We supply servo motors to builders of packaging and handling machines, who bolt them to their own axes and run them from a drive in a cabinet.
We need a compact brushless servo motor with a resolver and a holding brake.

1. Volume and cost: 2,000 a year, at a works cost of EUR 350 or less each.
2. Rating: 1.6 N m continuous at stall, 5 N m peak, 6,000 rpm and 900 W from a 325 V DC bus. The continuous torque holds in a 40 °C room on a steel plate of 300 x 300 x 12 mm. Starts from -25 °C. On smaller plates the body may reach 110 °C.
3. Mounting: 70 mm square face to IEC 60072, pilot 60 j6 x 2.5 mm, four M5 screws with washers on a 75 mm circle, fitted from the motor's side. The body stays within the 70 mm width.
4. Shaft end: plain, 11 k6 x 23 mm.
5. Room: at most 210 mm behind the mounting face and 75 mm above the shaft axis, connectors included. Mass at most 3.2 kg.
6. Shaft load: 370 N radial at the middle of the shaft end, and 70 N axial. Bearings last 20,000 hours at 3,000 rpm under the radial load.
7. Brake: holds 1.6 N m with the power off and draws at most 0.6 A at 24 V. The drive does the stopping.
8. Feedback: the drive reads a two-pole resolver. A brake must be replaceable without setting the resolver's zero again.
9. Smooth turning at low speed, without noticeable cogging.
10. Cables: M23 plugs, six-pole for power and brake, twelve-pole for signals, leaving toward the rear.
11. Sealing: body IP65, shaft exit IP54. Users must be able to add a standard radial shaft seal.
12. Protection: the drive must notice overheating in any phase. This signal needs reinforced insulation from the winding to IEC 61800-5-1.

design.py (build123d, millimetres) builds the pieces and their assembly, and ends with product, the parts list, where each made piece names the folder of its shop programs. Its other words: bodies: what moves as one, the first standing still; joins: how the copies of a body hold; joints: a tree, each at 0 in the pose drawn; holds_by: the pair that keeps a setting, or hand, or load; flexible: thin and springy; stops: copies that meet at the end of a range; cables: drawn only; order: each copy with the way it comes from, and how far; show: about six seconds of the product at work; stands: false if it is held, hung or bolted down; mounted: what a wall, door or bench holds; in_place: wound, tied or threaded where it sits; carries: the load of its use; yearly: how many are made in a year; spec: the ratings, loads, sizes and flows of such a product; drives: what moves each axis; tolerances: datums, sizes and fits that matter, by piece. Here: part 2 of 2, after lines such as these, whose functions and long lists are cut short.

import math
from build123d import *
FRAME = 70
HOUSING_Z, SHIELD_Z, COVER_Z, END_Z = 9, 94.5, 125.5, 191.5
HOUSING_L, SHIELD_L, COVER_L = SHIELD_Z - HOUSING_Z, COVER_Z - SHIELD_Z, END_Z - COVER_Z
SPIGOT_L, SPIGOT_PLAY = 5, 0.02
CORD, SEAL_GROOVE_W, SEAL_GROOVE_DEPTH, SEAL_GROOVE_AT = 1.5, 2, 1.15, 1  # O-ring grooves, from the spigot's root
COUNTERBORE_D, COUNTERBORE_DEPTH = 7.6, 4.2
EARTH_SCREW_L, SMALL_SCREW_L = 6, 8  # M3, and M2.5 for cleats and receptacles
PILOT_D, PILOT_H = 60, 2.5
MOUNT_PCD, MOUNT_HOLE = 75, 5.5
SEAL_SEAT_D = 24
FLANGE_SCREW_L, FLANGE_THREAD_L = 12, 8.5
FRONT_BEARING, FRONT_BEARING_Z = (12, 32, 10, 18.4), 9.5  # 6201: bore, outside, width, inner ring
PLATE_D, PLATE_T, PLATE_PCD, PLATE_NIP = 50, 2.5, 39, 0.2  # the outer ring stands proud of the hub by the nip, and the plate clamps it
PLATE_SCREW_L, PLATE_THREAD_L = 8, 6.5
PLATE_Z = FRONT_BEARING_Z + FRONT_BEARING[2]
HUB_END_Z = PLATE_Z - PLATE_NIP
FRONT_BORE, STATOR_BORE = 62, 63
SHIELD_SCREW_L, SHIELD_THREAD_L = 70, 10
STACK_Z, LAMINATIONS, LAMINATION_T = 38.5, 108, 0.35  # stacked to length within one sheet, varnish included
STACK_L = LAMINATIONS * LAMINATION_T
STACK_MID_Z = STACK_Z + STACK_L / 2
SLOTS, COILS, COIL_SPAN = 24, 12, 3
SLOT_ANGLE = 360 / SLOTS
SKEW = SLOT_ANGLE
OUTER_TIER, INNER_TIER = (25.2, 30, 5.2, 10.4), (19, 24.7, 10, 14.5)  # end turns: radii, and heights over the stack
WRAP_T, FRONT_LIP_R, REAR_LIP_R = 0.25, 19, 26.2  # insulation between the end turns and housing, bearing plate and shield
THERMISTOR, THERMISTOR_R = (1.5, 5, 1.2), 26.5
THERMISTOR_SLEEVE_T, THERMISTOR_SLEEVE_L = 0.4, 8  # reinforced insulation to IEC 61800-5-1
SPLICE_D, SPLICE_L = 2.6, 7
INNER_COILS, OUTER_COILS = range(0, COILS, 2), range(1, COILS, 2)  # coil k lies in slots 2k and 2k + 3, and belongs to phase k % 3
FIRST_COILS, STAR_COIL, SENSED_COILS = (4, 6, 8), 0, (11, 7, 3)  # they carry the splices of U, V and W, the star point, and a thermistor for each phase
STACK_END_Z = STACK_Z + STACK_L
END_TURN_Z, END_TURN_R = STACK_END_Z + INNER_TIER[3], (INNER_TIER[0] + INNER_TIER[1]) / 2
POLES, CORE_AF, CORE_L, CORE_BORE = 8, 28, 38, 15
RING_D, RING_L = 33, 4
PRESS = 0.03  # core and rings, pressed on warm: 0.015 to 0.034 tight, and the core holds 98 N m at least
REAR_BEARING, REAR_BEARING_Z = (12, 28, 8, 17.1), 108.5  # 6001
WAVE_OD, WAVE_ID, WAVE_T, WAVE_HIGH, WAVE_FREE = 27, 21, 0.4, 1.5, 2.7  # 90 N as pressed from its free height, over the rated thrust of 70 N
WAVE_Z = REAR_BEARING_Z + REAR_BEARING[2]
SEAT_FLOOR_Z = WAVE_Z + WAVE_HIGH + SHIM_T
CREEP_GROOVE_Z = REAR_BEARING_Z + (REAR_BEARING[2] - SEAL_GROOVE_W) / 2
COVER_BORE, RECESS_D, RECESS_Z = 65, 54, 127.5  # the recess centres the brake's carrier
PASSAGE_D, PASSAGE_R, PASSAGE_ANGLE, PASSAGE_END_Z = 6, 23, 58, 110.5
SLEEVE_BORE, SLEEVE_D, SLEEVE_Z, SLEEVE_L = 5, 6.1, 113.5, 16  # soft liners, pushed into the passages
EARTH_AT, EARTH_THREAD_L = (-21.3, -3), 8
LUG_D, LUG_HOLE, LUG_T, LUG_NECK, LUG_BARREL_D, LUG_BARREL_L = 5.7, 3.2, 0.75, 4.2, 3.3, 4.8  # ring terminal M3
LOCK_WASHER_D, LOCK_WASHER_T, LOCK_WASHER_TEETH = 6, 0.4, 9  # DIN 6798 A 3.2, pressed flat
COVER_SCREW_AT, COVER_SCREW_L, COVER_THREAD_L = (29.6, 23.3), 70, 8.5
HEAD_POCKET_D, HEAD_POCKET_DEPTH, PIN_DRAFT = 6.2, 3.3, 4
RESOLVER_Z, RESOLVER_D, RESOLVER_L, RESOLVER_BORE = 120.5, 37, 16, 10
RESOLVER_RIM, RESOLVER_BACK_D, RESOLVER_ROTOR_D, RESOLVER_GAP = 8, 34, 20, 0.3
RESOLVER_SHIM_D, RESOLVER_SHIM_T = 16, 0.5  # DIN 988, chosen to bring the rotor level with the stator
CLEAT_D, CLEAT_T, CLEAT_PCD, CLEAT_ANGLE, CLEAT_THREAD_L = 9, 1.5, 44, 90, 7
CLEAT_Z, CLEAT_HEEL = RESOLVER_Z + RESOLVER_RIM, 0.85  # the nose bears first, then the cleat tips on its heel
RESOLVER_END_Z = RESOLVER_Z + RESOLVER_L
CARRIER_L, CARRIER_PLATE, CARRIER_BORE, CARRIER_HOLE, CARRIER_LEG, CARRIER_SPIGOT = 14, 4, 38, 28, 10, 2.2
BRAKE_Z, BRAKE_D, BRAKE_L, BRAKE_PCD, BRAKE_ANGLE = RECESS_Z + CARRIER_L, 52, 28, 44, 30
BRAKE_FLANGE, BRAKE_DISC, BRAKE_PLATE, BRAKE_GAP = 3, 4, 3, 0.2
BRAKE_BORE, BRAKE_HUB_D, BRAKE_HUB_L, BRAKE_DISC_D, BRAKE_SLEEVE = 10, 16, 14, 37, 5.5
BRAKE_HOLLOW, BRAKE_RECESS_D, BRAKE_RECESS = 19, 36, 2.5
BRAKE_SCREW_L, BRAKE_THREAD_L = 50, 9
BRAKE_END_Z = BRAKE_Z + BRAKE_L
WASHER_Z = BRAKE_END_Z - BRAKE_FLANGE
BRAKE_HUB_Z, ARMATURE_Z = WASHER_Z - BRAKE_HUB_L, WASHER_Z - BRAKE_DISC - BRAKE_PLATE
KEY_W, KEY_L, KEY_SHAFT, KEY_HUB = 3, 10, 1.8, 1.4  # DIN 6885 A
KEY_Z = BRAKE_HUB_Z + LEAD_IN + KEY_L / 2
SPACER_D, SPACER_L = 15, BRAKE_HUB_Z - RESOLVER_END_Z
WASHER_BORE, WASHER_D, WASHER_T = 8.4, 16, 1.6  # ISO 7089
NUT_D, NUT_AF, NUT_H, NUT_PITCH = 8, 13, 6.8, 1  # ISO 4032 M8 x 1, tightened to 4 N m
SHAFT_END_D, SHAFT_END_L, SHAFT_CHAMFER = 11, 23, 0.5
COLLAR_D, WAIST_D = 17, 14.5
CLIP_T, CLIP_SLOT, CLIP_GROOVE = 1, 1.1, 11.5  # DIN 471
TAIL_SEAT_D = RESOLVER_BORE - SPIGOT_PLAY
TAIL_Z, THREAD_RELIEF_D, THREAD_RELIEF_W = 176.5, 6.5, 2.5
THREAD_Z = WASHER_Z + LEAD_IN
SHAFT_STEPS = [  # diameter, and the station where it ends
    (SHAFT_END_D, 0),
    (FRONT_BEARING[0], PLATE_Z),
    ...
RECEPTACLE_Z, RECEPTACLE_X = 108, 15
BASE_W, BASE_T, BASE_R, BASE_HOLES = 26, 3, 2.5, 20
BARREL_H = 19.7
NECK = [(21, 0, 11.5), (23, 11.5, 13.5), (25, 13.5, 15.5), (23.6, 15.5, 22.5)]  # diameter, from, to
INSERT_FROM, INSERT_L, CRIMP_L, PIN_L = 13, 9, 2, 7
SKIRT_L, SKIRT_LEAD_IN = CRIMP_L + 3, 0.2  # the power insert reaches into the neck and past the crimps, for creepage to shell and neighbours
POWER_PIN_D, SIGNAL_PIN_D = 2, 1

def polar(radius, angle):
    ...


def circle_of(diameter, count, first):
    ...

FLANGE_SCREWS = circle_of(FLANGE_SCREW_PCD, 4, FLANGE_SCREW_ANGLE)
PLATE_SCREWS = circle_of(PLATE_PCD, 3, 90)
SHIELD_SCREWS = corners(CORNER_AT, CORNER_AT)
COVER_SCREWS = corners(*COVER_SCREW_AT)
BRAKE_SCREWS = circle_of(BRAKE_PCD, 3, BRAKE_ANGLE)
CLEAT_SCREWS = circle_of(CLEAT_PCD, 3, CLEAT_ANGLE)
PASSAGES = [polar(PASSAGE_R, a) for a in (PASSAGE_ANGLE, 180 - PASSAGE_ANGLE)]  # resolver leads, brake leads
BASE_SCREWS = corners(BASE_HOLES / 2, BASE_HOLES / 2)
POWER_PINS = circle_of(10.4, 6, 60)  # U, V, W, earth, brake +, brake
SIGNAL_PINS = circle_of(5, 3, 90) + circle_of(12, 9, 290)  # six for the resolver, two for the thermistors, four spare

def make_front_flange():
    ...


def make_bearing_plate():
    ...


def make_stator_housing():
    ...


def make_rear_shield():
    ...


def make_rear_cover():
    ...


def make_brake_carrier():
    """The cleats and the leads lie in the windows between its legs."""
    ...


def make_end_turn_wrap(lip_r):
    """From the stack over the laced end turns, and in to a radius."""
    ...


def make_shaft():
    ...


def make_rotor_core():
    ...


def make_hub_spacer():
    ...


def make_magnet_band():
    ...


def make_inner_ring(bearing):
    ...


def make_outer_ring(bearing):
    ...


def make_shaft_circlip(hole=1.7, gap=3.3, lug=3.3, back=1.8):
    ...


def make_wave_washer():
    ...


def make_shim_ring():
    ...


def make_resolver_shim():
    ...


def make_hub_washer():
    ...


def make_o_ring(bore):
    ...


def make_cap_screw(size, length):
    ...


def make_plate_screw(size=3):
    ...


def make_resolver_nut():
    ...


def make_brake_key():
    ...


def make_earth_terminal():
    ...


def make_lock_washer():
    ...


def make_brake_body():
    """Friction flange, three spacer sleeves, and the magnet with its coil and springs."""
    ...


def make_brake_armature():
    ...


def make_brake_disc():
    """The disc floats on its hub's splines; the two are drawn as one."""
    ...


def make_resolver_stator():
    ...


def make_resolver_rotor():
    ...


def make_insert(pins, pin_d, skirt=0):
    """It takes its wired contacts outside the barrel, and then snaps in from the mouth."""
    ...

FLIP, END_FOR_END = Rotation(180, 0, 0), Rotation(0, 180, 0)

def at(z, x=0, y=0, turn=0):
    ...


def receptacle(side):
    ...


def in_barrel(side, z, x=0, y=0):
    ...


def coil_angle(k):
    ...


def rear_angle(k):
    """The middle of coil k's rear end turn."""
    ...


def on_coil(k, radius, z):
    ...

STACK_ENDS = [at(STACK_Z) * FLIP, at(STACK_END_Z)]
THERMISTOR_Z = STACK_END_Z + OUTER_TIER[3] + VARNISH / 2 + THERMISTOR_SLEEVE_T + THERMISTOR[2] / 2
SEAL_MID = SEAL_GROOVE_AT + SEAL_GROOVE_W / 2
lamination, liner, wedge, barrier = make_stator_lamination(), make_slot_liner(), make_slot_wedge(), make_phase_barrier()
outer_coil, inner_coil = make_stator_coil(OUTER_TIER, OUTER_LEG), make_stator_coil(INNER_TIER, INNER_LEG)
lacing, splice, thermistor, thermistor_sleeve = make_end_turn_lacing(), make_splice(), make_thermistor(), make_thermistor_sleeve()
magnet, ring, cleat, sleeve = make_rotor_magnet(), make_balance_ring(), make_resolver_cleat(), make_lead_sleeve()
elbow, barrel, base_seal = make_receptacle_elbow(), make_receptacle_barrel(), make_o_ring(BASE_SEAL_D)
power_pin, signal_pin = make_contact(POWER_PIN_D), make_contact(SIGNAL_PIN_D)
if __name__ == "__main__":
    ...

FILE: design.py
    flange_screw, shield_screw = make_cap_screw(4, FLANGE_SCREW_L), make_cap_screw(4, SHIELD_SCREW_L)
    cover_screw, brake_screw = make_cap_screw(3, COVER_SCREW_L), make_cap_screw(3, BRAKE_SCREW_L)
    plate_screw, small_screw = make_plate_screw(), make_cap_screw(2.5, SMALL_SCREW_L)
    assembly = Compound(children=[
        at(0) * make_front_flange(),  # Front flange-1
        at(HOUSING_Z) * make_stator_housing(),  # Stator housing-1
        at(SHIELD_Z) * make_rear_shield(),  # Rear shield-1
        at(COVER_Z) * make_rear_cover(),  # Rear cover-1
        *[at(COUNTERBORE_DEPTH, x, y) * FLIP * flange_screw for x, y in FLANGE_SCREWS],  # Flange screw, thread lock
        *[at(COVER_Z - COUNTERBORE_DEPTH, x, y) * shield_screw for x, y in SHIELD_SCREWS],  # Shield screw
        *[at(END_Z - HEAD_POCKET_DEPTH, x, y) * cover_screw for x, y in COVER_SCREWS],  # Cover screw
        at(HOUSING_Z + SEAL_MID) * make_o_ring(FRONT_BORE - 2 * CORD),  # Flange O-ring-1
        at(SHIELD_Z - SEAL_MID) * make_o_ring(STATOR_BORE - 2 * CORD),  # Shield O-ring-1
        at(COVER_Z + SEAL_MID) * make_o_ring(COVER_BORE - 2 * CORD),  # Cover O-ring-1
        *[at(STACK_Z + i * LAMINATION_T, turn=SKEW * ((i + 0.5) / LAMINATIONS - 0.5)) * lamination for i in range(LAMINATIONS)],  # Stator lamination
        *[at(STACK_MID_Z, turn=i * SLOT_ANGLE) * liner for i in range(SLOTS)],  # Slot liner
        *[at(STACK_MID_Z, turn=i * SLOT_ANGLE) * wedge for i in range(SLOTS)],  # Slot wedge
        *[at(STACK_MID_Z, turn=coil_angle(k)) * outer_coil for k in OUTER_COILS],  # Stator coil
        *[at(STACK_MID_Z, turn=coil_angle(k)) * inner_coil for k in INNER_COILS],  # Inner stator coil
        *[at(STACK_MID_Z, turn=coil_angle(k)) * end * barrier for k in OUTER_COILS for end in (FLIP, Location())],  # Phase barrier
        *[end * lacing for end in STACK_ENDS],  # End turn lacing
        STACK_ENDS[0] * make_end_turn_wrap(FRONT_LIP_R),  # End turn cap-1
        STACK_ENDS[1] * make_end_turn_wrap(REAR_LIP_R),  # End turn wrap-1
        *[on_coil(k, THERMISTOR_R, THERMISTOR_Z) * thermistor for k in SENSED_COILS],  # Thermistor
        *[on_coil(k, THERMISTOR_R, THERMISTOR_Z) * thermistor_sleeve for k in SENSED_COILS],  # Thermistor sleeve
        *[on_coil(k, END_TURN_R, END_TURN_Z) * splice for k in FIRST_COILS],  # Phase splice
        on_coil(STAR_COIL, END_TURN_R, END_TURN_Z) * splice,  # Star splice-1
        at(0) * make_shaft(),  # Shaft-1
        at(STACK_Z) * make_rotor_core(),  # Rotor core-1
        *[at(z) * ring for z in (STACK_Z - RING_L, STACK_Z + CORE_L)],  # Balance ring
        *[at(STACK_Z, turn=i * 360 / POLES) * magnet for i in range(POLES)],  # Rotor magnet
        at(STACK_Z) * make_magnet_band(),  # Magnet band-1
        at(FRONT_BEARING_Z) * make_inner_ring(FRONT_BEARING),  # Front bearing inner ring-1
        at(FRONT_BEARING_Z) * make_outer_ring(FRONT_BEARING),  # Front bearing outer ring-1
        at(PLATE_Z) * make_bearing_plate(),  # Bearing plate-1
        *[at(PLATE_Z + PLATE_T, x, y) * plate_screw for x, y in PLATE_SCREWS],  # Plate screw, thread lock
        at(FRONT_BEARING_Z - CLIP_T) * make_shaft_circlip(),  # Shaft circlip-1
        at(REAR_BEARING_Z) * make_inner_ring(REAR_BEARING),  # Rear bearing inner ring-1
        at(REAR_BEARING_Z) * make_outer_ring(REAR_BEARING),  # Rear bearing outer ring-1
        at(CREEP_GROOVE_Z + SEAL_GROOVE_W / 2) * make_o_ring(REAR_BEARING[1]),  # Bearing O-ring-1
        at(WAVE_Z) * make_wave_washer(),  # Wave washer-1
        at(WAVE_Z + WAVE_HIGH) * make_shim_ring(),  # Shim ring-1
        at(REAR_BEARING_Z, *EARTH_AT, 90) * FLIP * make_earth_terminal(),  # Earth terminal-1
        at(REAR_BEARING_Z - LUG_T, *EARTH_AT) * FLIP * make_lock_washer(),  # Lock washer-1
        at(REAR_BEARING_Z - LUG_T - LOCK_WASHER_T, *EARTH_AT) * FLIP * make_cap_screw(3, EARTH_SCREW_L),  # Earth screw-1
        at(RESOLVER_Z - RESOLVER_SHIM_T) * make_resolver_shim(),  # Resolver shim-1
        at(RESOLVER_Z) * make_resolver_stator(),  # Resolver stator-1
        at(RESOLVER_Z) * make_resolver_rotor(),  # Resolver rotor-1
        *[at(CLEAT_Z, x, y, math.degrees(math.atan2(y, x))) * cleat for x, y in CLEAT_SCREWS],  # Resolver cleat
        *[at(CLEAT_Z + CLEAT_T, x, y) * small_screw for x, y in CLEAT_SCREWS],  # Cleat screw, thread lock
        *[at(SLEEVE_Z, x, y) * sleeve for x, y in PASSAGES],  # Lead sleeve
        at(RECESS_Z) * make_brake_carrier(),  # Brake carrier-1
        at(BRAKE_END_Z) * END_FOR_END * make_brake_body(),  # Brake body-1
        at(ARMATURE_Z) * make_brake_armature(),  # Brake armature-1
        at(WASHER_Z) * END_FOR_END * make_brake_disc(),  # Brake disc-1
        *[at(BRAKE_END_Z, x, y) * brake_screw for x, y in BRAKE_SCREWS],  # Brake screw
        at(RESOLVER_END_Z) * make_hub_spacer(),  # Hub spacer-1
        at(KEY_Z, 0, BRAKE_BORE / 2 - KEY_SHAFT) * Rotation(-90, 0, 90) * make_brake_key(),  # Brake key-1
        at(WASHER_Z) * make_hub_washer(),  # Hub washer-1
        at(WASHER_Z + WASHER_T) * make_resolver_nut(),  # Resolver nut, thread lock-1
        receptacle(-1) * elbow,  # Power receptacle-1
        in_barrel(-1, 0) * barrel,  # Power barrel-1
        in_barrel(-1, INSERT_FROM) * make_insert(POWER_PINS, POWER_PIN_D, SKIRT_L),  # Power insert-1
        *[in_barrel(-1, INSERT_FROM, x, y) * power_pin for x, y in POWER_PINS],  # Power contact
        receptacle(1) * elbow,  # Signal receptacle-1
        in_barrel(1, 0) * barrel,  # Signal barrel-1
        in_barrel(1, INSERT_FROM) * make_insert(SIGNAL_PINS, SIGNAL_PIN_D),  # Signal insert-1
        *[in_barrel(1, INSERT_FROM, x, y) * signal_pin for x, y in SIGNAL_PINS],  # Signal contact
        *[receptacle(side) * Pos(0, 0, SEAL_GROOVE_DEPTH / 2) * base_seal for side in (-1, 1)],  # Receptacle O-ring
        *[receptacle(side) * Pos(x, y, BASE_T) * small_screw for side in (-1, 1) for x, y in BASE_SCREWS],  # Receptacle screw, thread lock
    ])


# ---- Leads

FORWARD, REARWARD, DOWNWARD = (0, 0, -1), (0, 0, 1), (0, -1, 0)
PHASE_WIRE, BRAKE_WIRE, SIGNAL_WIRE, COIL_WIRE = 1.8, 1, 0.8, 0.9  # over their PTFE insulation or sleeving
SENSOR_WIRE = 1.1  # the thermistors' leads are double insulated
CRIMP_Z, LOOP_R, LOOP_PITCH, LOOP_END = RECEPTACLE_Z + INSERT_FROM - CRIMP_L, 5.5, 13, 24  # the service loop ends that far above the axis
LINK_R, LINK_Z, STAR_Z = 26, STACK_END_Z + 13, STACK_END_Z + 13.9  # lanes behind the outer tier, over the thermistors
SENSOR_LINK_R, SENSOR_LINK_Z = 28.2, STACK_END_Z + OUTER_TIER[3] + SENSOR_WIRE / 2  # on the outer tier's back, outside the coils' ends
SPLICE_Z = END_TURN_Z + SPLICE_D / 2
COIL_END = 23  # degrees from a coil's middle to its wire's ends
RESOLVER_EXIT, RESOLVER_LEAD_Z = 106, RESOLVER_END_Z - 1.8  # the zero is found within 45 degrees of the top, where the carrier is open
BRAKE_LEAD_R = RECESS_D / 2 + 0.7  # past the carrier's plate
PHASE_COLOURS, BRAKE_COLOURS = ("brown", "black", "grey"), ("red", "blue")
RESOLVER_COLOURS, ENAMEL = ("white", "brown", "red", "black", "yellow", "blue"), "#b5651d"


def lead(d, colour, *way):
    """A wire through (x, y, z, direction) points in the pieces' axes."""
    return {"d": d, "finish": f"{colour} plastic",
            "through": [["frame", [z, x, FRAME / 2 + y], [to[2], to[0], to[1]]] for x, y, z, to in way]}


def around(radius, angle, z, way=1, rise=0, out=0):
    """A point of a wire that runs round the axis; way -1 is clockwise."""
    heading = Vector(*polar(way, angle + 90), rise) + Vector(polar(out, angle))
    return (*polar(radius, angle), z, tuple(heading.normalized()))


def in_line(k, radius, z, way, *places):
    """Points of a wire inside a straight splice or sleeve on coil k, measured from its middle."""
    middle, along = Vector(*polar(radius, rear_angle(k)), z), Vector(polar(way, rear_angle(k) + 90))
    return [(*(middle + place * along), tuple(along)) for place in places]


def into_splice(k):
    return in_line(k, END_TURN_R, SPLICE_Z, 1, -SPLICE_L / 2, 0)


def service_loop(side, pin, x, z):
    """From a contact, coiled once inside the elbow, and down the shield's opening: the 30 mm of slack let the insert come out of its barrel."""
    middle, top, fall = side * RECEPTACLE_X, FRAME / 2 + BARREL_H + pin[1], LOOP_PITCH / (2 * math.pi * LOOP_R)
    hand = -1 if pin[0] < -0.1 else 1

    def coiled(angle, drop, slope):
        (dx, dz), (tx, tz) = polar(LOOP_R, -angle), polar(1, -angle - 90)
        return middle + hand * dx, top - drop, RECEPTACLE_Z + dz, tuple(Vector(hand * tx, -slope, tz).normalized())
    return [(middle + pin[0], top, CRIMP_Z, FORWARD), *[coiled(a, LOOP_PITCH * a / 360, fall) for a in range(0, 361, 45)],
            coiled(410, 1.23 * LOOP_PITCH, 0.85), (middle + x, LOOP_END, RECEPTACLE_Z + z, DOWNWARD)]


def through_sleeve(side, pin, strand):
    """From a contact through the passage on its side."""
    x, y = PASSAGES[side < 0][0] + strand[0], PASSAGES[side < 0][1] + strand[1]
    return [*service_loop(side, pin, 0.5 * (x - side * RECEPTACLE_X) - 1, -strand[1] - 1), (x, y, SLEEVE_Z, REARWARD), (x, y, SLEEVE_Z + SLEEVE_L, REARWARD)]


def to_resolver(pin, strand):
    z = RESOLVER_LEAD_Z - strand[0]
    return [*through_sleeve(1, pin, strand), around(PASSAGE_R + strand[1], CLEAT_ANGLE - 5, z),
            around(RESOLVER_BACK_D / 2, RESOLVER_EXIT + 3 * strand[1], z, 0.3, out=-1)]


def to_brake(pin, strand):
    angle = 180 - PASSAGE_ANGLE - 2 * strand[0]
    return [*through_sleeve(-1, pin, strand), *[around(BRAKE_LEAD_R, angle, z, 0, 1) for z in (BRAKE_Z - CARRIER_PLATE, BRAKE_Z + 2)],
            around(BRAKE_D / 2, angle, BRAKE_Z + 6, 0, 1, -1)]


def to_phase(i):
    """From a power contact along the back of the end turns, over the splices before it, into its own."""
    first, own = (round(rear_angle(FIRST_COILS[n])) for n in (0, i))
    over = [around(END_TURN_R - i + 1, a, SPLICE_Z + SPLICE_D / 2 + 1.2 * i) for a in range(first + 5, own - 30, 15)]
    return [*service_loop(-1, POWER_PINS[i], 5 - 2.5 * i, i - 4), around(END_TURN_R - 1.3 + 0.7 * i, 122 + 8 * i, SPLICE_Z + 6 + 0.8 * i, 0.2 + 0.2 * i, -1, -0.15 * i),
            *over, *into_splice(FIRST_COILS[i])]


def coil_end(k, end, way=-1):
    """Where coil k's wire leaves its rear end turn: on the back of an outer one, on the rim of an inner one."""
    angle = rear_angle(k) + end * COIL_END
    if k % 2:
        return around(LINK_R + 1, angle, STACK_END_Z + OUTER_TIER[3] + COIL_WIRE / 2, way)
    return around(INNER_TIER[1] + COIL_WIRE / 2, angle, LINK_Z, way)


def phase_start(k):
    return [*in_line(k, END_TURN_R, SPLICE_Z, 1, 0, SPLICE_L / 2), around(END_TURN_R, rear_angle(k) + COIL_END, END_TURN_Z + COIL_WIRE / 2, rise=-0.4)]


def series_link(k):
    """A phase runs on clockwise through every third coil."""
    return [coil_end(k, -1), around(LINK_R + 0.5 * (k % 2), rear_angle(k - 1.5), LINK_Z, -1), coil_end(k - 3, 1)]


def to_star(k, lane):
    """From the last coil of a phase behind the outer tier, and out over the inner tier into the splice."""
    star, start = rear_angle(STAR_COIL + COILS), rear_angle(k % COILS) - COIL_END
    return [coil_end(k, -1, 1), *[around(LINK_R - 0.5 + lane * COIL_WIRE, a, STAR_Z) for a in range(round(start) + 17, round(star) - 36, 20)],
            around(INNER_TIER[1] - 0.4, star - 26, END_TURN_Z + 0.5, rise=0.4, out=-0.5), *into_splice(STAR_COIL)]


def into_thermistor(k, way):
    return in_line(k, THERMISTOR_R, THERMISTOR_Z, way, -THERMISTOR_SLEEVE_L / 2, -THERMISTOR[1] / 2)


def sensor_link(k):
    """From one thermistor clockwise to the next, four coils on: the chain enters each bead at one end and leaves it at the other."""
    return [*in_line(k, THERMISTOR_R, THERMISTOR_Z, -1, THERMISTOR[1] / 2, THERMISTOR_SLEEVE_L / 2),
            *[around(SENSOR_LINK_R, rear_angle(k - step), SENSOR_LINK_Z, -1) for step in (1, 2, 3)], *into_thermistor(k - 4, -1)]


def to_sensor(pin, k, way):
    """From a signal contact in between the inner tier and the wrap, to the thermistor at one end of the chain."""
    angle = rear_angle(k - way) % 360
    return [*service_loop(1, pin, -1.5 - way, -2), around(END_TURN_R - 1.5, PASSAGE_ANGLE + 12 * way, END_TURN_Z + 8, 0.8 * way, -1),
            around(INNER_TIER[1] + 0.7, angle, END_TURN_Z, 0.7 * way, -1, 0.3), *into_thermistor(k, way)]


LEADS = [
    *[lead(PHASE_WIRE, colour, *to_phase(i)) for i, colour in enumerate(PHASE_COLOURS)],
    *[lead(COIL_WIRE, ENAMEL, *phase_start(k)) for k in FIRST_COILS],
    *[lead(COIL_WIRE, ENAMEL, *series_link(first - 3 * i)) for first in FIRST_COILS for i in range(3)],
    *[lead(COIL_WIRE, ENAMEL, *to_star(first - 9, i)) for i, first in enumerate(FIRST_COILS)],
    lead(PHASE_WIRE, "green", *service_loop(-1, POWER_PINS[3], 0.5, -4),
         (EARTH_AT[0], EARTH_AT[1] + LUG_NECK + LUG_BARREL_L, REAR_BEARING_Z - LUG_BARREL_D / 2, DOWNWARD)),
    *[lead(BRAKE_WIRE, colour, *to_brake(pin, strand)) for colour, pin, strand in zip(BRAKE_COLOURS, POWER_PINS[4:], circle_of(1.4, 2, 0))],
    *[lead(SIGNAL_WIRE, colour, *to_resolver(pin, strand)) for colour, pin, strand in zip(RESOLVER_COLOURS, SIGNAL_PINS, circle_of(1.8, 6, 0))],
    lead(SENSOR_WIRE, "white", *to_sensor(SIGNAL_PINS[6], SENSED_COILS[0], -1)),
    *[lead(SENSOR_WIRE, "white", *sensor_link(k)) for k in SENSED_COILS[:2]],
    lead(SENSOR_WIRE, "white", *to_sensor(SIGNAL_PINS[7], SENSED_COILS[2], 1)),
]


# ---- Product

def copies(name, count):
    return [f"{name}-{i + 1}" for i in range(count)]


def put(names, way, travel):
    return {"put": [names] if isinstance(names, str) else names, "from": way, "travel": travel}


def coil(k):
    return f"{'Stator coil' if k % 2 else 'Inner stator coil'}-{k // 2 + 1}"


def aramid(name, grams):
    return {"bought": f"aramid {name}", "material": "aramid paper", "finish": "#e8dfc0 plastic", "grams": grams, "flexible": True}


def cap_screw(size, length, finish="zinc steel"):
    return {"bought": f"ISO4762 M{size}x{length}", "finish": finish}


def fit(d, z, size, position=None):
    """A round feature with its ISO 286 band."""
    return {"at": [d / 2, 0, z], "size": size, "ra": 0.8, **({"position": position} if position else {})}


def face_place(r, z):
    """A face that sets the bearings' preload or the resolver's place."""
    return {"at": [r, 0, z], "place": 0.05}


def drawing(face, *fits):
    """The face that a piece seats on is datum A, its first fit datum B."""
    return {"general": "ISO 2768-mK", "datums": [face, fits[0]["at"]], "features": list(fits)}


FRONT, REAR, ABOVE = [-1, 0, 0], [1, 0, 0], [0, 0, 1]
AXIS_AT = [0, 0, FRAME / 2]
BRAKE = "spring-applied brake 2 N m, 24 V, 11 W, bore 10, 52 x 28, flange"
RESOLVER = "brushless resolver size 15, two poles, 10 V, bore 10, 37 x 16, 155 C"
POWER = "angled receptacle M23, 6 pins, 630 V, 28 A, IP67"
SIGNAL = "angled receptacle M23, 12 pins, 160 V, 7 A, IP67"
WIRE = {"material": "copper", "finish": "copper", "grams": 20}
SPLICE = {"bought": "parallel crimp splice 1.5 mm2, sleeved", "material": "copper, tinned", "finish": "white plastic", "grams": 0.3}
SKEW_LEAD = {"lead": STACK_L * 360 / SKEW, "at": AXIS_AT}
J6, K5, K6 = [-0.007, 0.012], [0, 0.009], [0, 0.012]
LAND = SPIGOT_L - 1.2  # on a spigot, beyond its groove
STACK = copies("Stator lamination", LAMINATIONS)

product = {
    "name": "Brushless servo motor, 70 mm frame, with holding brake and resolver",
    "yearly": 2000,
    "pieces": {
        "Front flange": {"folder": "front_flange", "material": "aluminium 6061-T6", "finish": "aluminium"},  # its edges are painted black
        "Stator housing": {"folder": "stator_housing", "material": "aluminium 6063-T6", "finish": "#262626 paint"},
        "Rear shield": {"folder": "rear_shield", "material": "aluminium 6063-T6", "finish": "#262626 paint"},
        "Rear cover": {"folder": "rear_cover", "material": "aluminium A380", "finish": "#262626 paint"},
        "Stator lamination": {"folder": "stator_lamination", "material": "electrical steel M270-35A", "finish": "steel"},
        "Shaft": {"folder": "shaft", "material": "alloy steel 42CrMo4", "finish": "bright steel",
                  "threads": [{"male": True, "d": NUT_D, "pitch": NUT_PITCH, "from": [0, 0, TAIL_Z], "to": [0, 0, THREAD_Z]}]},
        "Rotor core": {"folder": "rotor_core", "material": "steel C45", "finish": "steel"},
        "Balance ring": {"folder": "balance_ring", "material": "brass C360", "finish": "brass"},  # each rotor's balancing holes are left off
        "Bearing plate": {"folder": "bearing_plate", "material": "mild steel S235", "finish": "zinc steel"},
        "Brake carrier": {"folder": "brake_carrier", "material": "aluminium 6061-T6", "finish": "aluminium"},
        "Hub spacer": {"folder": "hub_spacer", "material": "free-cutting steel 11SMnPb30", "finish": "steel"},
        "Stator coil": {"bought": "enamelled copper wire 0.56, class H, 55 turns, outer tier", **WIRE},
        "Inner stator coil": {"bought": "enamelled copper wire 0.56, class H, 55 turns, inner tier", **WIRE},
        "Slot liner": aramid("slot liner 0.2", 0.17),
        "Slot wedge": aramid("slot wedge 0.2, formed U 2.4 x 3", 0.06),
        "Phase barrier": aramid("insulating tape 0.2 x 5.2", 0.02),
        "End turn cap": aramid("insulating tape 0.25 x 24", 0.9),
        "End turn wrap": aramid("insulating tape 0.25 x 17", 0.7),
        "End turn lacing": {"bought": "braided polyester lacing cord, flat 0.8 x 0.2, class F", "material": "polyester cord", "finish": "white plastic", "grams": 0.1, "flexible": True},
        "Thermistor": {"bought": "PTC thermistor 155 C, bead of a triple sensor DIN 44082, double insulated leads", "material": "ceramic in epoxy", "finish": "blue plastic", "grams": 0.05},
        "Thermistor sleeve": {"bought": "polyimide sleeve, two layers, wall 0.4, 4 kV", "material": "polyimide film", "finish": "#c98a1e plastic", "grams": 0.03},
        "Phase splice": SPLICE,
        "Star splice": SPLICE,
        "Rotor magnet": {"bought": "samarium-cobalt magnet, bread loaf 10 x 2.7 x 38", "material": "samarium-cobalt", "finish": "nickel", "grams": 7.8},
        "Magnet band": {"bought": "glass banding tape 0.3, resin impregnated", "material": "glass fibre in epoxy", "finish": "#c9b26b plastic", "grams": 2.1},
        # The 6201 lasts 20,900 hours at 3000 rpm with 370 N across the middle of the shaft end.
        # Both bearings are sealed on both sides and greased for 150 C; balls, cages and seals are left off
        "Front bearing inner ring": {"bought": "BEARING 6201"},
        "Front bearing outer ring": {"bought": "BEARING 6201"},
        "Rear bearing inner ring": {"bought": "BEARING 6001"},
        "Rear bearing outer ring": {"bought": "BEARING 6001"},
        "Shaft circlip": {"bought": "shaft circlip DIN 471 12 x 1, groove 11.5 x 1.1", "material": "spring steel", "finish": "blackened spring steel", "grams": 0.5},
        "Wave washer": {"bought": "wave spring washer for bearing 6001, 27 x 21 x 0.4, 90 N", "material": "spring steel", "finish": "bright steel", "grams": 0.7, "flexible": True},
        "Shim ring": {"bought": "shim ring 20 x 28 x 0.5, steel, DIN 988", "material": "steel strip, cold rolled", "finish": "steel", "grams": 1.2},
        "Resolver shim": {"bought": "shim ring 10 x 16 x 0.5, steel, DIN 988", "material": "steel strip, cold rolled", "finish": "steel", "grams": 0.5},
        "Bearing O-ring": {"bought": "ORING 28x1.5", "material": "FKM rubber"},
        "Flange O-ring": {"bought": "ORING 59x1.5", "material": "FKM rubber"},
        "Shield O-ring": {"bought": "ORING 60x1.5", "material": "FKM rubber"},
        "Cover O-ring": {"bought": "ORING 62x1.5", "material": "FKM rubber"},
        "Receptacle O-ring": {"bought": "ORING 18.5x1.5", "material": "FKM rubber"},
        "Flange screw, thread lock": cap_screw(4, FLANGE_SCREW_L),
        "Shield screw": cap_screw(4, SHIELD_SCREW_L),
        "Cover screw": cap_screw(3, COVER_SCREW_L),  # tightened to 0.6 N m
        "Brake screw": cap_screw(3, BRAKE_SCREW_L),
        "Earth screw": cap_screw(3, EARTH_SCREW_L),
        "Plate screw, thread lock": {"bought": f"ISO10642 M3x{PLATE_SCREW_L}", "finish": "zinc steel"},  # tightened to 0.6 N m
        "Cleat screw, thread lock": cap_screw(2.5, SMALL_SCREW_L, "blackened steel"),
        "Receptacle screw, thread lock": cap_screw(2.5, SMALL_SCREW_L, "blackened steel"),
        "Resolver nut, thread lock": {"bought": "ISO4032 M8x1"},
        "Hub washer": {"bought": "ISO7089 M8"},
        "Earth terminal": {"bought": "crimp ring terminal M3, bare, 0.5-1.5 mm2", "material": "copper, tinned", "finish": "tin", "grams": 0.4},
        "Lock washer": {"bought": "serrated lock washer DIN 6798 A 3.2, 6 x 0.4", "material": "spring steel", "finish": "zinc steel", "grams": 0.05},
        "Lead sleeve": {"bought": "silicone glass sleeving 5 x 6.1, class H", "material": "silicone", "finish": "white plastic", "grams": 0.2},
        "Brake body": {"bought": BRAKE, "material": "mild steel S235", "finish": "zinc steel", "grams": 225},
        "Brake armature": {"bought": BRAKE, "material": "mild steel S235", "finish": "nitrided grey steel", "grams": 40},
        "Brake disc": {"bought": BRAKE, "material": "steel hub, disc with linings", "finish": "black linings", "grams": 20},
        "Brake key": {"bought": "parallel key DIN6885 A 3 x 3 x 10, steel C45", "material": "steel C45", "finish": "bright steel", "grams": 0.7},
        "Resolver stator": {"bought": RESOLVER, "material": "laminated steel and copper", "finish": "steel", "grams": 55},
        "Resolver rotor": {"bought": RESOLVER, "material": "laminated steel and copper", "finish": "copper", "grams": 25},
        "Resolver cleat": {"bought": "servo mount cleat 9 for M2.5", "material": "stainless steel 303", "finish": "stainless steel", "grams": 1},
        # Each receptacle is sold as a kit for 130 C, with its insert and crimp contacts loose.
        # The barrel is locked in its elbow, and the contacts latch in their insert; these catches are left off
        "Power receptacle": {"bought": POWER, "material": "zinc", "finish": "#262626 paint", "grams": 55},
        "Power barrel": {"bought": POWER, "material": "brass", "finish": "nickel", "grams": 14},
        "Power insert": {"bought": POWER, "material": "PBT-GF30 V0", "finish": "#d9731e plastic", "grams": 3},
        "Power contact": {"bought": POWER, "material": "brass", "finish": "gold", "grams": 0.8},
        "Signal receptacle": {"bought": SIGNAL, "material": "zinc", "finish": "#262626 paint", "grams": 55},

        "Signal barrel": {"bought": SIGNAL, "material": "brass", "finish": "nickel", "grams": 14},
        "Signal insert": {"bought": SIGNAL, "material": "PBT-GF30 V0", "finish": "black plastic", "grams": 3},
        "Signal contact": {"bought": SIGNAL, "material": "brass", "finish": "gold", "grams": 0.2},
    },
    "bodies": {
        "frame": ["Front flange-1"],
        "rotor": ["Shaft-1", "Rotor core-1", *copies("Balance ring", 2), *copies("Rotor magnet", POLES), "Magnet band-1",
                  "Front bearing inner ring-1", "Rear bearing inner ring-1", "Shaft circlip-1", "Brake key-1", "Brake disc-1",
                  "Resolver shim-1", "Resolver rotor-1", "Hub spacer-1", "Hub washer-1", "Resolver nut, thread lock-1"],
        "armature": ["Brake armature-1"],
    },
    "joins": [
        # The strip's bonding varnish joins the laminations. The stack's epoxy is cured at 150 C, so the housing still grips it when hot.
        *[[below, above, "glue"] for below, above in zip(STACK, STACK[1:])],
        *[[name, "Stator housing-1", "glue"] for name in STACK[2:]],
        # The varnish of the impregnation bonds the winding and its insulation.
        *[[f"Slot liner-{i + 1}", STACK[0], "glue"] for i in range(SLOTS)],
        *[[f"{name}-{(2 * k + side) % SLOTS + 1}", coil(k), "glue"] for name in ("Slot liner", "Slot wedge") for k in range(COILS) for side in (0, COIL_SPAN)],
        *[[f"Phase barrier-{k + end}", coil(k), "glue"] for k in OUTER_COILS for end in (0, 1)],
        *[[name, coil(k), "tie"] for name in copies("End turn lacing", 2) for k in range(COILS)],
        *[[name, lacing, "glue"] for name, lacing in zip(("End turn cap-1", "End turn wrap-1"), copies("End turn lacing", 2))],
        *[[f"Thermistor sleeve-{i}", other, "glue"] for i, k in enumerate(SENSED_COILS, 1) for other in (f"Thermistor-{i}", coil(k))],
        *[[name, coil(k), "glue"] for name, k in zip([*copies("Phase splice", 3), "Star splice-1"], [*FIRST_COILS, STAR_COIL])],
        # The bearings are drawn at their nominal bore; the journals' k5 band makes them tight
        *[[name, "Shaft-1", "press"] for name in ("Rotor core-1", *copies("Balance ring", 2), "Front bearing inner ring-1", "Rear bearing inner ring-1")],
        *[[name, other, "glue"] for name in copies("Rotor magnet", POLES) for other in ("Rotor core-1", "Magnet band-1")],
        *[[name, "Rotor core-1", "glue"] for name in copies("Balance ring", 2)],  # brass loses most of its grip when hot
        ["Resolver rotor-1", "Shaft-1", "glue"],  # retaining compound keeps the zero while the nut is off for a change of brake
        ["Shaft circlip-1", "Shaft-1", "snap"],
        *[[name, "Rear shield-1", "press"] for name in copies("Lead sleeve", 2)],
        *[[f"{kind} insert-1", f"{kind} barrel-1", "snap"] for kind in ("Power", "Signal")],
    ],
    "joints": [
        {"name": "shaft", "type": "hinge", "on": "frame", "moves": "rotor", "at": AXIS_AT, "axis": REAR},
        {"name": "brake release", "type": "slide", "on": "frame", "moves": "armature", "at": [ARMATURE_Z, 0, FRAME / 2], "axis": FRONT,
         "range": [0, BRAKE_GAP], "holds_by": ["Brake armature-1", "Brake body-1"]},  # the brake's own springs close it, its coil opens it
    ],
    "stops": [{"joint": "brake release", "at": 0, "between": ["Brake armature-1", "Brake disc-1"]},
              {"joint": "brake release", "at": BRAKE_GAP, "between": ["Brake armature-1", "Brake body-1"]}],
    # The rated torque holds on a steel plate of 300 x 300 x 12 in a room of 40 C: 126 W of loss, frame 95 C, winding 140 C. All under the cover bears 150 C.
    "drives": [{"joint": "shaft", "by": ["Stator coil-1", "Rotor magnet-1"], "rated": 1.6, "peak": 5, "speed": 6000 * 6, "brake": True}],
    # Rails, all through the two receptacles from the drive in its cabinet, which has the fuses, current limit and safe torque-off:
    #   three phases from a 325 V bus, 3.3 A at stall and 11 A peak: power contacts 1 to 3, 1 mm2 leads to the splices of the star winding
    #   protective earth: power contact 4, 1 mm2 lead to the ring terminal on the rear shield
    #   24 V 0.46 A from the drive's brake output, which has the coil's varistor: power contacts 5 and 6, the brake's own leads
    #   resolver, 10 V 4.5 kHz 50 mA out, sine and cosine back to the drive's resolver input: signal contacts 1 to 6, the resolver's own leads
    #   three thermistors in series, 2.5 V 2 mA at the drive's PTC input: signal contacts 7 and 8
    "cables": LEADS,
    "order": [
        {"group": "stator", "steps": [
            {"put": STACK[:1]},
            *[put(name, REAR, 5) for name in STACK[1:]],
            {**put(copies("Slot liner", SLOTS), REAR, 45), **SKEW_LEAD},
            *[{"put": [coil(k)], "in_place": "wound"} for k in (*OUTER_COILS, *INNER_COILS)],  # wound on a former and drawn into the slots, the outer tier first
            {**put(copies("Slot wedge", SLOTS), REAR, 60), **SKEW_LEAD},
            {"put": copies("Phase barrier", COILS), "in_place": "threaded"},  # tucked in between the tiers
            put([*copies("Thermistor sleeve", 3), *copies("Phase splice", 3), "Star splice-1"], REAR, 10),
            *[put(f"Thermistor-{i}", [0, *polar(1, rear_angle(k) + 90)], THERMISTOR_SLEEVE_L) for i, k in enumerate(SENSED_COILS, 1)],
            {"put": copies("End turn lacing", 2), "in_place": "tied"},
            {"put": ["End turn cap-1", "End turn wrap-1"], "in_place": "wound"}]},
        {"group": "rotor", "steps": [
            {"put": ["Shaft-1"]},
            put("Balance ring-1", REAR, 145),
            put("Rotor core-1", REAR, 140),
            *[put(name, [0, *polar(1, i * 360 / POLES)], 10) for i, name in enumerate(copies("Rotor magnet", POLES))],
            put("Balance ring-2", REAR, 100),
            {"put": ["Magnet band-1"], "in_place": "wound"},
            put(["Rear bearing inner ring-1", "Rear bearing outer ring-1"], REAR, 70)]},
        {"group": "drive end", "steps": [
            {"put": ["Front flange-1"]},
            put(["Front bearing inner ring-1", "Front bearing outer ring-1"], REAR, 20),
            put("Bearing plate-1", REAR, 10),
            put(copies("Plate screw, thread lock", 3), REAR, 15),
            put("Flange O-ring-1", REAR, 15),
            put("@rotor", REAR, 50),
            put("Shaft circlip-1", FRONT, 35)]},
        {"group": "shield", "steps": [
            {"put": ["Rear shield-1"]},
            put("Earth terminal-1", FRONT, 25),
            put("Lock washer-1", FRONT, 25),
            put("Earth screw-1", FRONT, 30),
            put("Shim ring-1", FRONT, 35),
            put("Wave washer-1", FRONT, 35),
            put("Bearing O-ring-1", FRONT, 30),
            put(copies("Lead sleeve", 2), REAR, 20),
            put("Shield O-ring-1", FRONT, 10),
            put("Cover O-ring-1", REAR, 10)]},
        {"put": ["Stator housing-1"]},
        put("@stator", REAR, 75),
        put("@drive end", FRONT, 170),
        put(copies("Flange screw, thread lock", 4), FRONT, 25),
        put("@shield", REAR, 90),  # the winding's leads, still long and without contacts, are drawn out through the openings as it goes on
        put(copies("Shield screw", 4), REAR, 85),
        put("Resolver shim-1", REAR, 60),
        put(["Resolver stator-1", "Resolver rotor-1"], REAR, 60),
        put(copies("Resolver cleat", 3), REAR, 15),
        put(copies("Cleat screw, thread lock", 3), REAR, 20),  # tightened once the stator has been turned to zero by its free back, before its leads are threaded
        put("Hub spacer-1", REAR, 45),
        put("Brake key-1", ABOVE, 6),
        put("Brake carrier-1", REAR, 55),
        put(["Brake body-1", "Brake armature-1", "Brake disc-1"], REAR, 40),
        put(copies("Brake screw", 3), REAR, 55),
        put("Hub washer-1", REAR, 12),
        put("Resolver nut, thread lock-1", REAR, 12),
        put(copies("Receptacle O-ring", 2), ABOVE, 10),
        *[put([f"{kind} receptacle-1", f"{kind} barrel-1"], ABOVE, 40) for kind in ("Power", "Signal")],  # the leads come out at the barrel's mouth
        put(copies("Receptacle screw, thread lock", 8), ABOVE, 45),
        # The contacts are crimped on and latched into the insert in front of the mouth; a twist coils the slack into the elbow as the insert goes in.
        put(["Power insert-1", *copies("Power contact", len(POWER_PINS))], REAR, 25),
        put(["Signal insert-1", *copies("Signal contact", len(SIGNAL_PINS))], REAR, 25),
        put("Rear cover-1", REAR, 70),
        put(copies("Cover screw", 4), REAR, 80),
    ],
    "show": [
        {"move": {"brake release": BRAKE_GAP}, "seconds": 0.3},
        {"move": {"shaft": 90}, "seconds": 0.8},
        {"move": {"shaft": -180}, "seconds": 1.2},
        {"move": {"shaft": 1080}, "seconds": 2.4},
        {"move": {"shaft": 720}, "seconds": 1},
        {"move": {"brake release": 0}, "seconds": 0.3},
    ],
    "tolerances": {
        "Front flange": drawing([FRAME / 2 - 2, 0, 0], fit(PILOT_D, -PILOT_H / 2, J6), fit(FRONT_BEARING[1], FRONT_BEARING_Z + 5, "H6", 0.02),
                                fit(FRONT_BORE - SPIGOT_PLAY, HOUSING_Z + LAND, "js6", 0.02), fit(SEAL_SEAT_D, 0, "H8"),
                                face_place(FRAME / 2 - 2, HOUSING_Z), face_place(FRONT_BEARING[1] / 2 - 1, FRONT_BEARING_Z), face_place(PLATE_PCD / 2, HUB_END_Z)),
        "Stator housing": drawing([FRAME / 2 - 2, 0, HOUSING_L], fit(STATOR_BORE, HOUSING_L - LAND, "H6"), fit(FRONT_BORE, LAND, "H6", 0.02),
                                  face_place(FRAME / 2 - 2, 0)),
        "Rear shield": drawing([FRAME / 2 - 2, 0, 0], *[fit(REAR_BEARING[1], z - SHIELD_Z, "H6") for z in (REAR_BEARING_Z + 2, WAVE_Z - 2)],
                               fit(STATOR_BORE - SPIGOT_PLAY, -LAND, "js6", 0.025), fit(COVER_BORE - SPIGOT_PLAY, SHIELD_L + LAND, "h7"),
                               fit(RESOLVER_D, RESOLVER_Z - SHIELD_Z + 3, "H6", 0.03), fit(RECESS_D, RECESS_Z - SHIELD_Z + 1, "H7", 0.05),
                               face_place(REAR_BEARING[1] / 2 - 1, SEAT_FLOOR_Z - SHIELD_Z), face_place(RESOLVER_D / 2 - 2, RESOLVER_Z - SHIELD_Z)),
        "Rear cover": drawing([FRAME / 2 - 1, 0, 0], fit(COVER_BORE, LAND, "H8")),
        "Shaft": drawing([COLLAR_D / 2 - 1, 0, SHAFT_STEPS[1][1]], fit(FRONT_BEARING[0], FRONT_BEARING_Z + 5, K5), fit(REAR_BEARING[0], REAR_BEARING_Z + 4, K5, 0.01),
                         fit(SHAFT_END_D, -SHAFT_END_L / 2, K6, 0.02), fit(CORE_BORE + PRESS, STACK_MID_Z, "js5", 0.02),
                         fit(TAIL_SEAT_D, RESOLVER_Z + 5, "js5", 0.01), face_place(CLIP_GROOVE / 2 + 0.1, FRONT_BEARING_Z - CLIP_SLOT),
                         face_place(WAIST_D / 2 - 0.7, REAR_BEARING_Z), face_place(TAIL_SEAT_D / 2 + 0.4, RESOLVER_Z - RESOLVER_SHIM_T)),
        "Rotor core": drawing([CORE_AF / 2 - 2, 0, 0], fit(CORE_BORE, CORE_L / 2, "H6")),
        "Balance ring": drawing([RING_D / 2 - 2, 0, 0], fit(CORE_BORE, RING_L / 2, "H6")),
        "Hub spacer": drawing([SPACER_D / 2 - 1, 0, 0], fit(BRAKE_BORE, SPACER_L / 2, "H7"), face_place(SPACER_D / 2 - 1, SPACER_L)),
        "Brake carrier": drawing([BRAKE_D / 2 - 2, 0, CARRIER_L], fit(BRAKE_RECESS_D - SPIGOT_PLAY, CARRIER_L + CARRIER_SPIGOT / 3, "h7"),
                                 fit(RECESS_D - SPIGOT_PLAY, CARRIER_L - CARRIER_PLATE / 2, "h7", 0.04)),
    },
    "stands": False,
    "mounted": ["Front flange-1"],
    "carries": [{"on": ["Shaft-1"], "newtons": 370}],
    "spec": {
        "size": [SHAFT_END_L + END_Z, FRAME, FRAME + BARREL_H + max(NECK)[0] / 2],
        "grams": 2570,
        "volts": 325, "watts": 900, "ip": 54, "rpm": 6000,  # the drive's DC bus; power at the shaft; the bare shaft's exit sets the IP number
        "ambient": 40, "celsius": [-25, 110],  # the room; from a cold start to the frame at its hottest
        "mates": [["Front flange-1", f"PCD {MOUNT_PCD}"]],
        "loads": [{"joint": "shaft", "newton_metres": 5},
                  {"on": "Shaft-1", "newtons": 70, "way": REAR, "at": [-SHAFT_END_L, 0, FRAME / 2]}],
    },
}
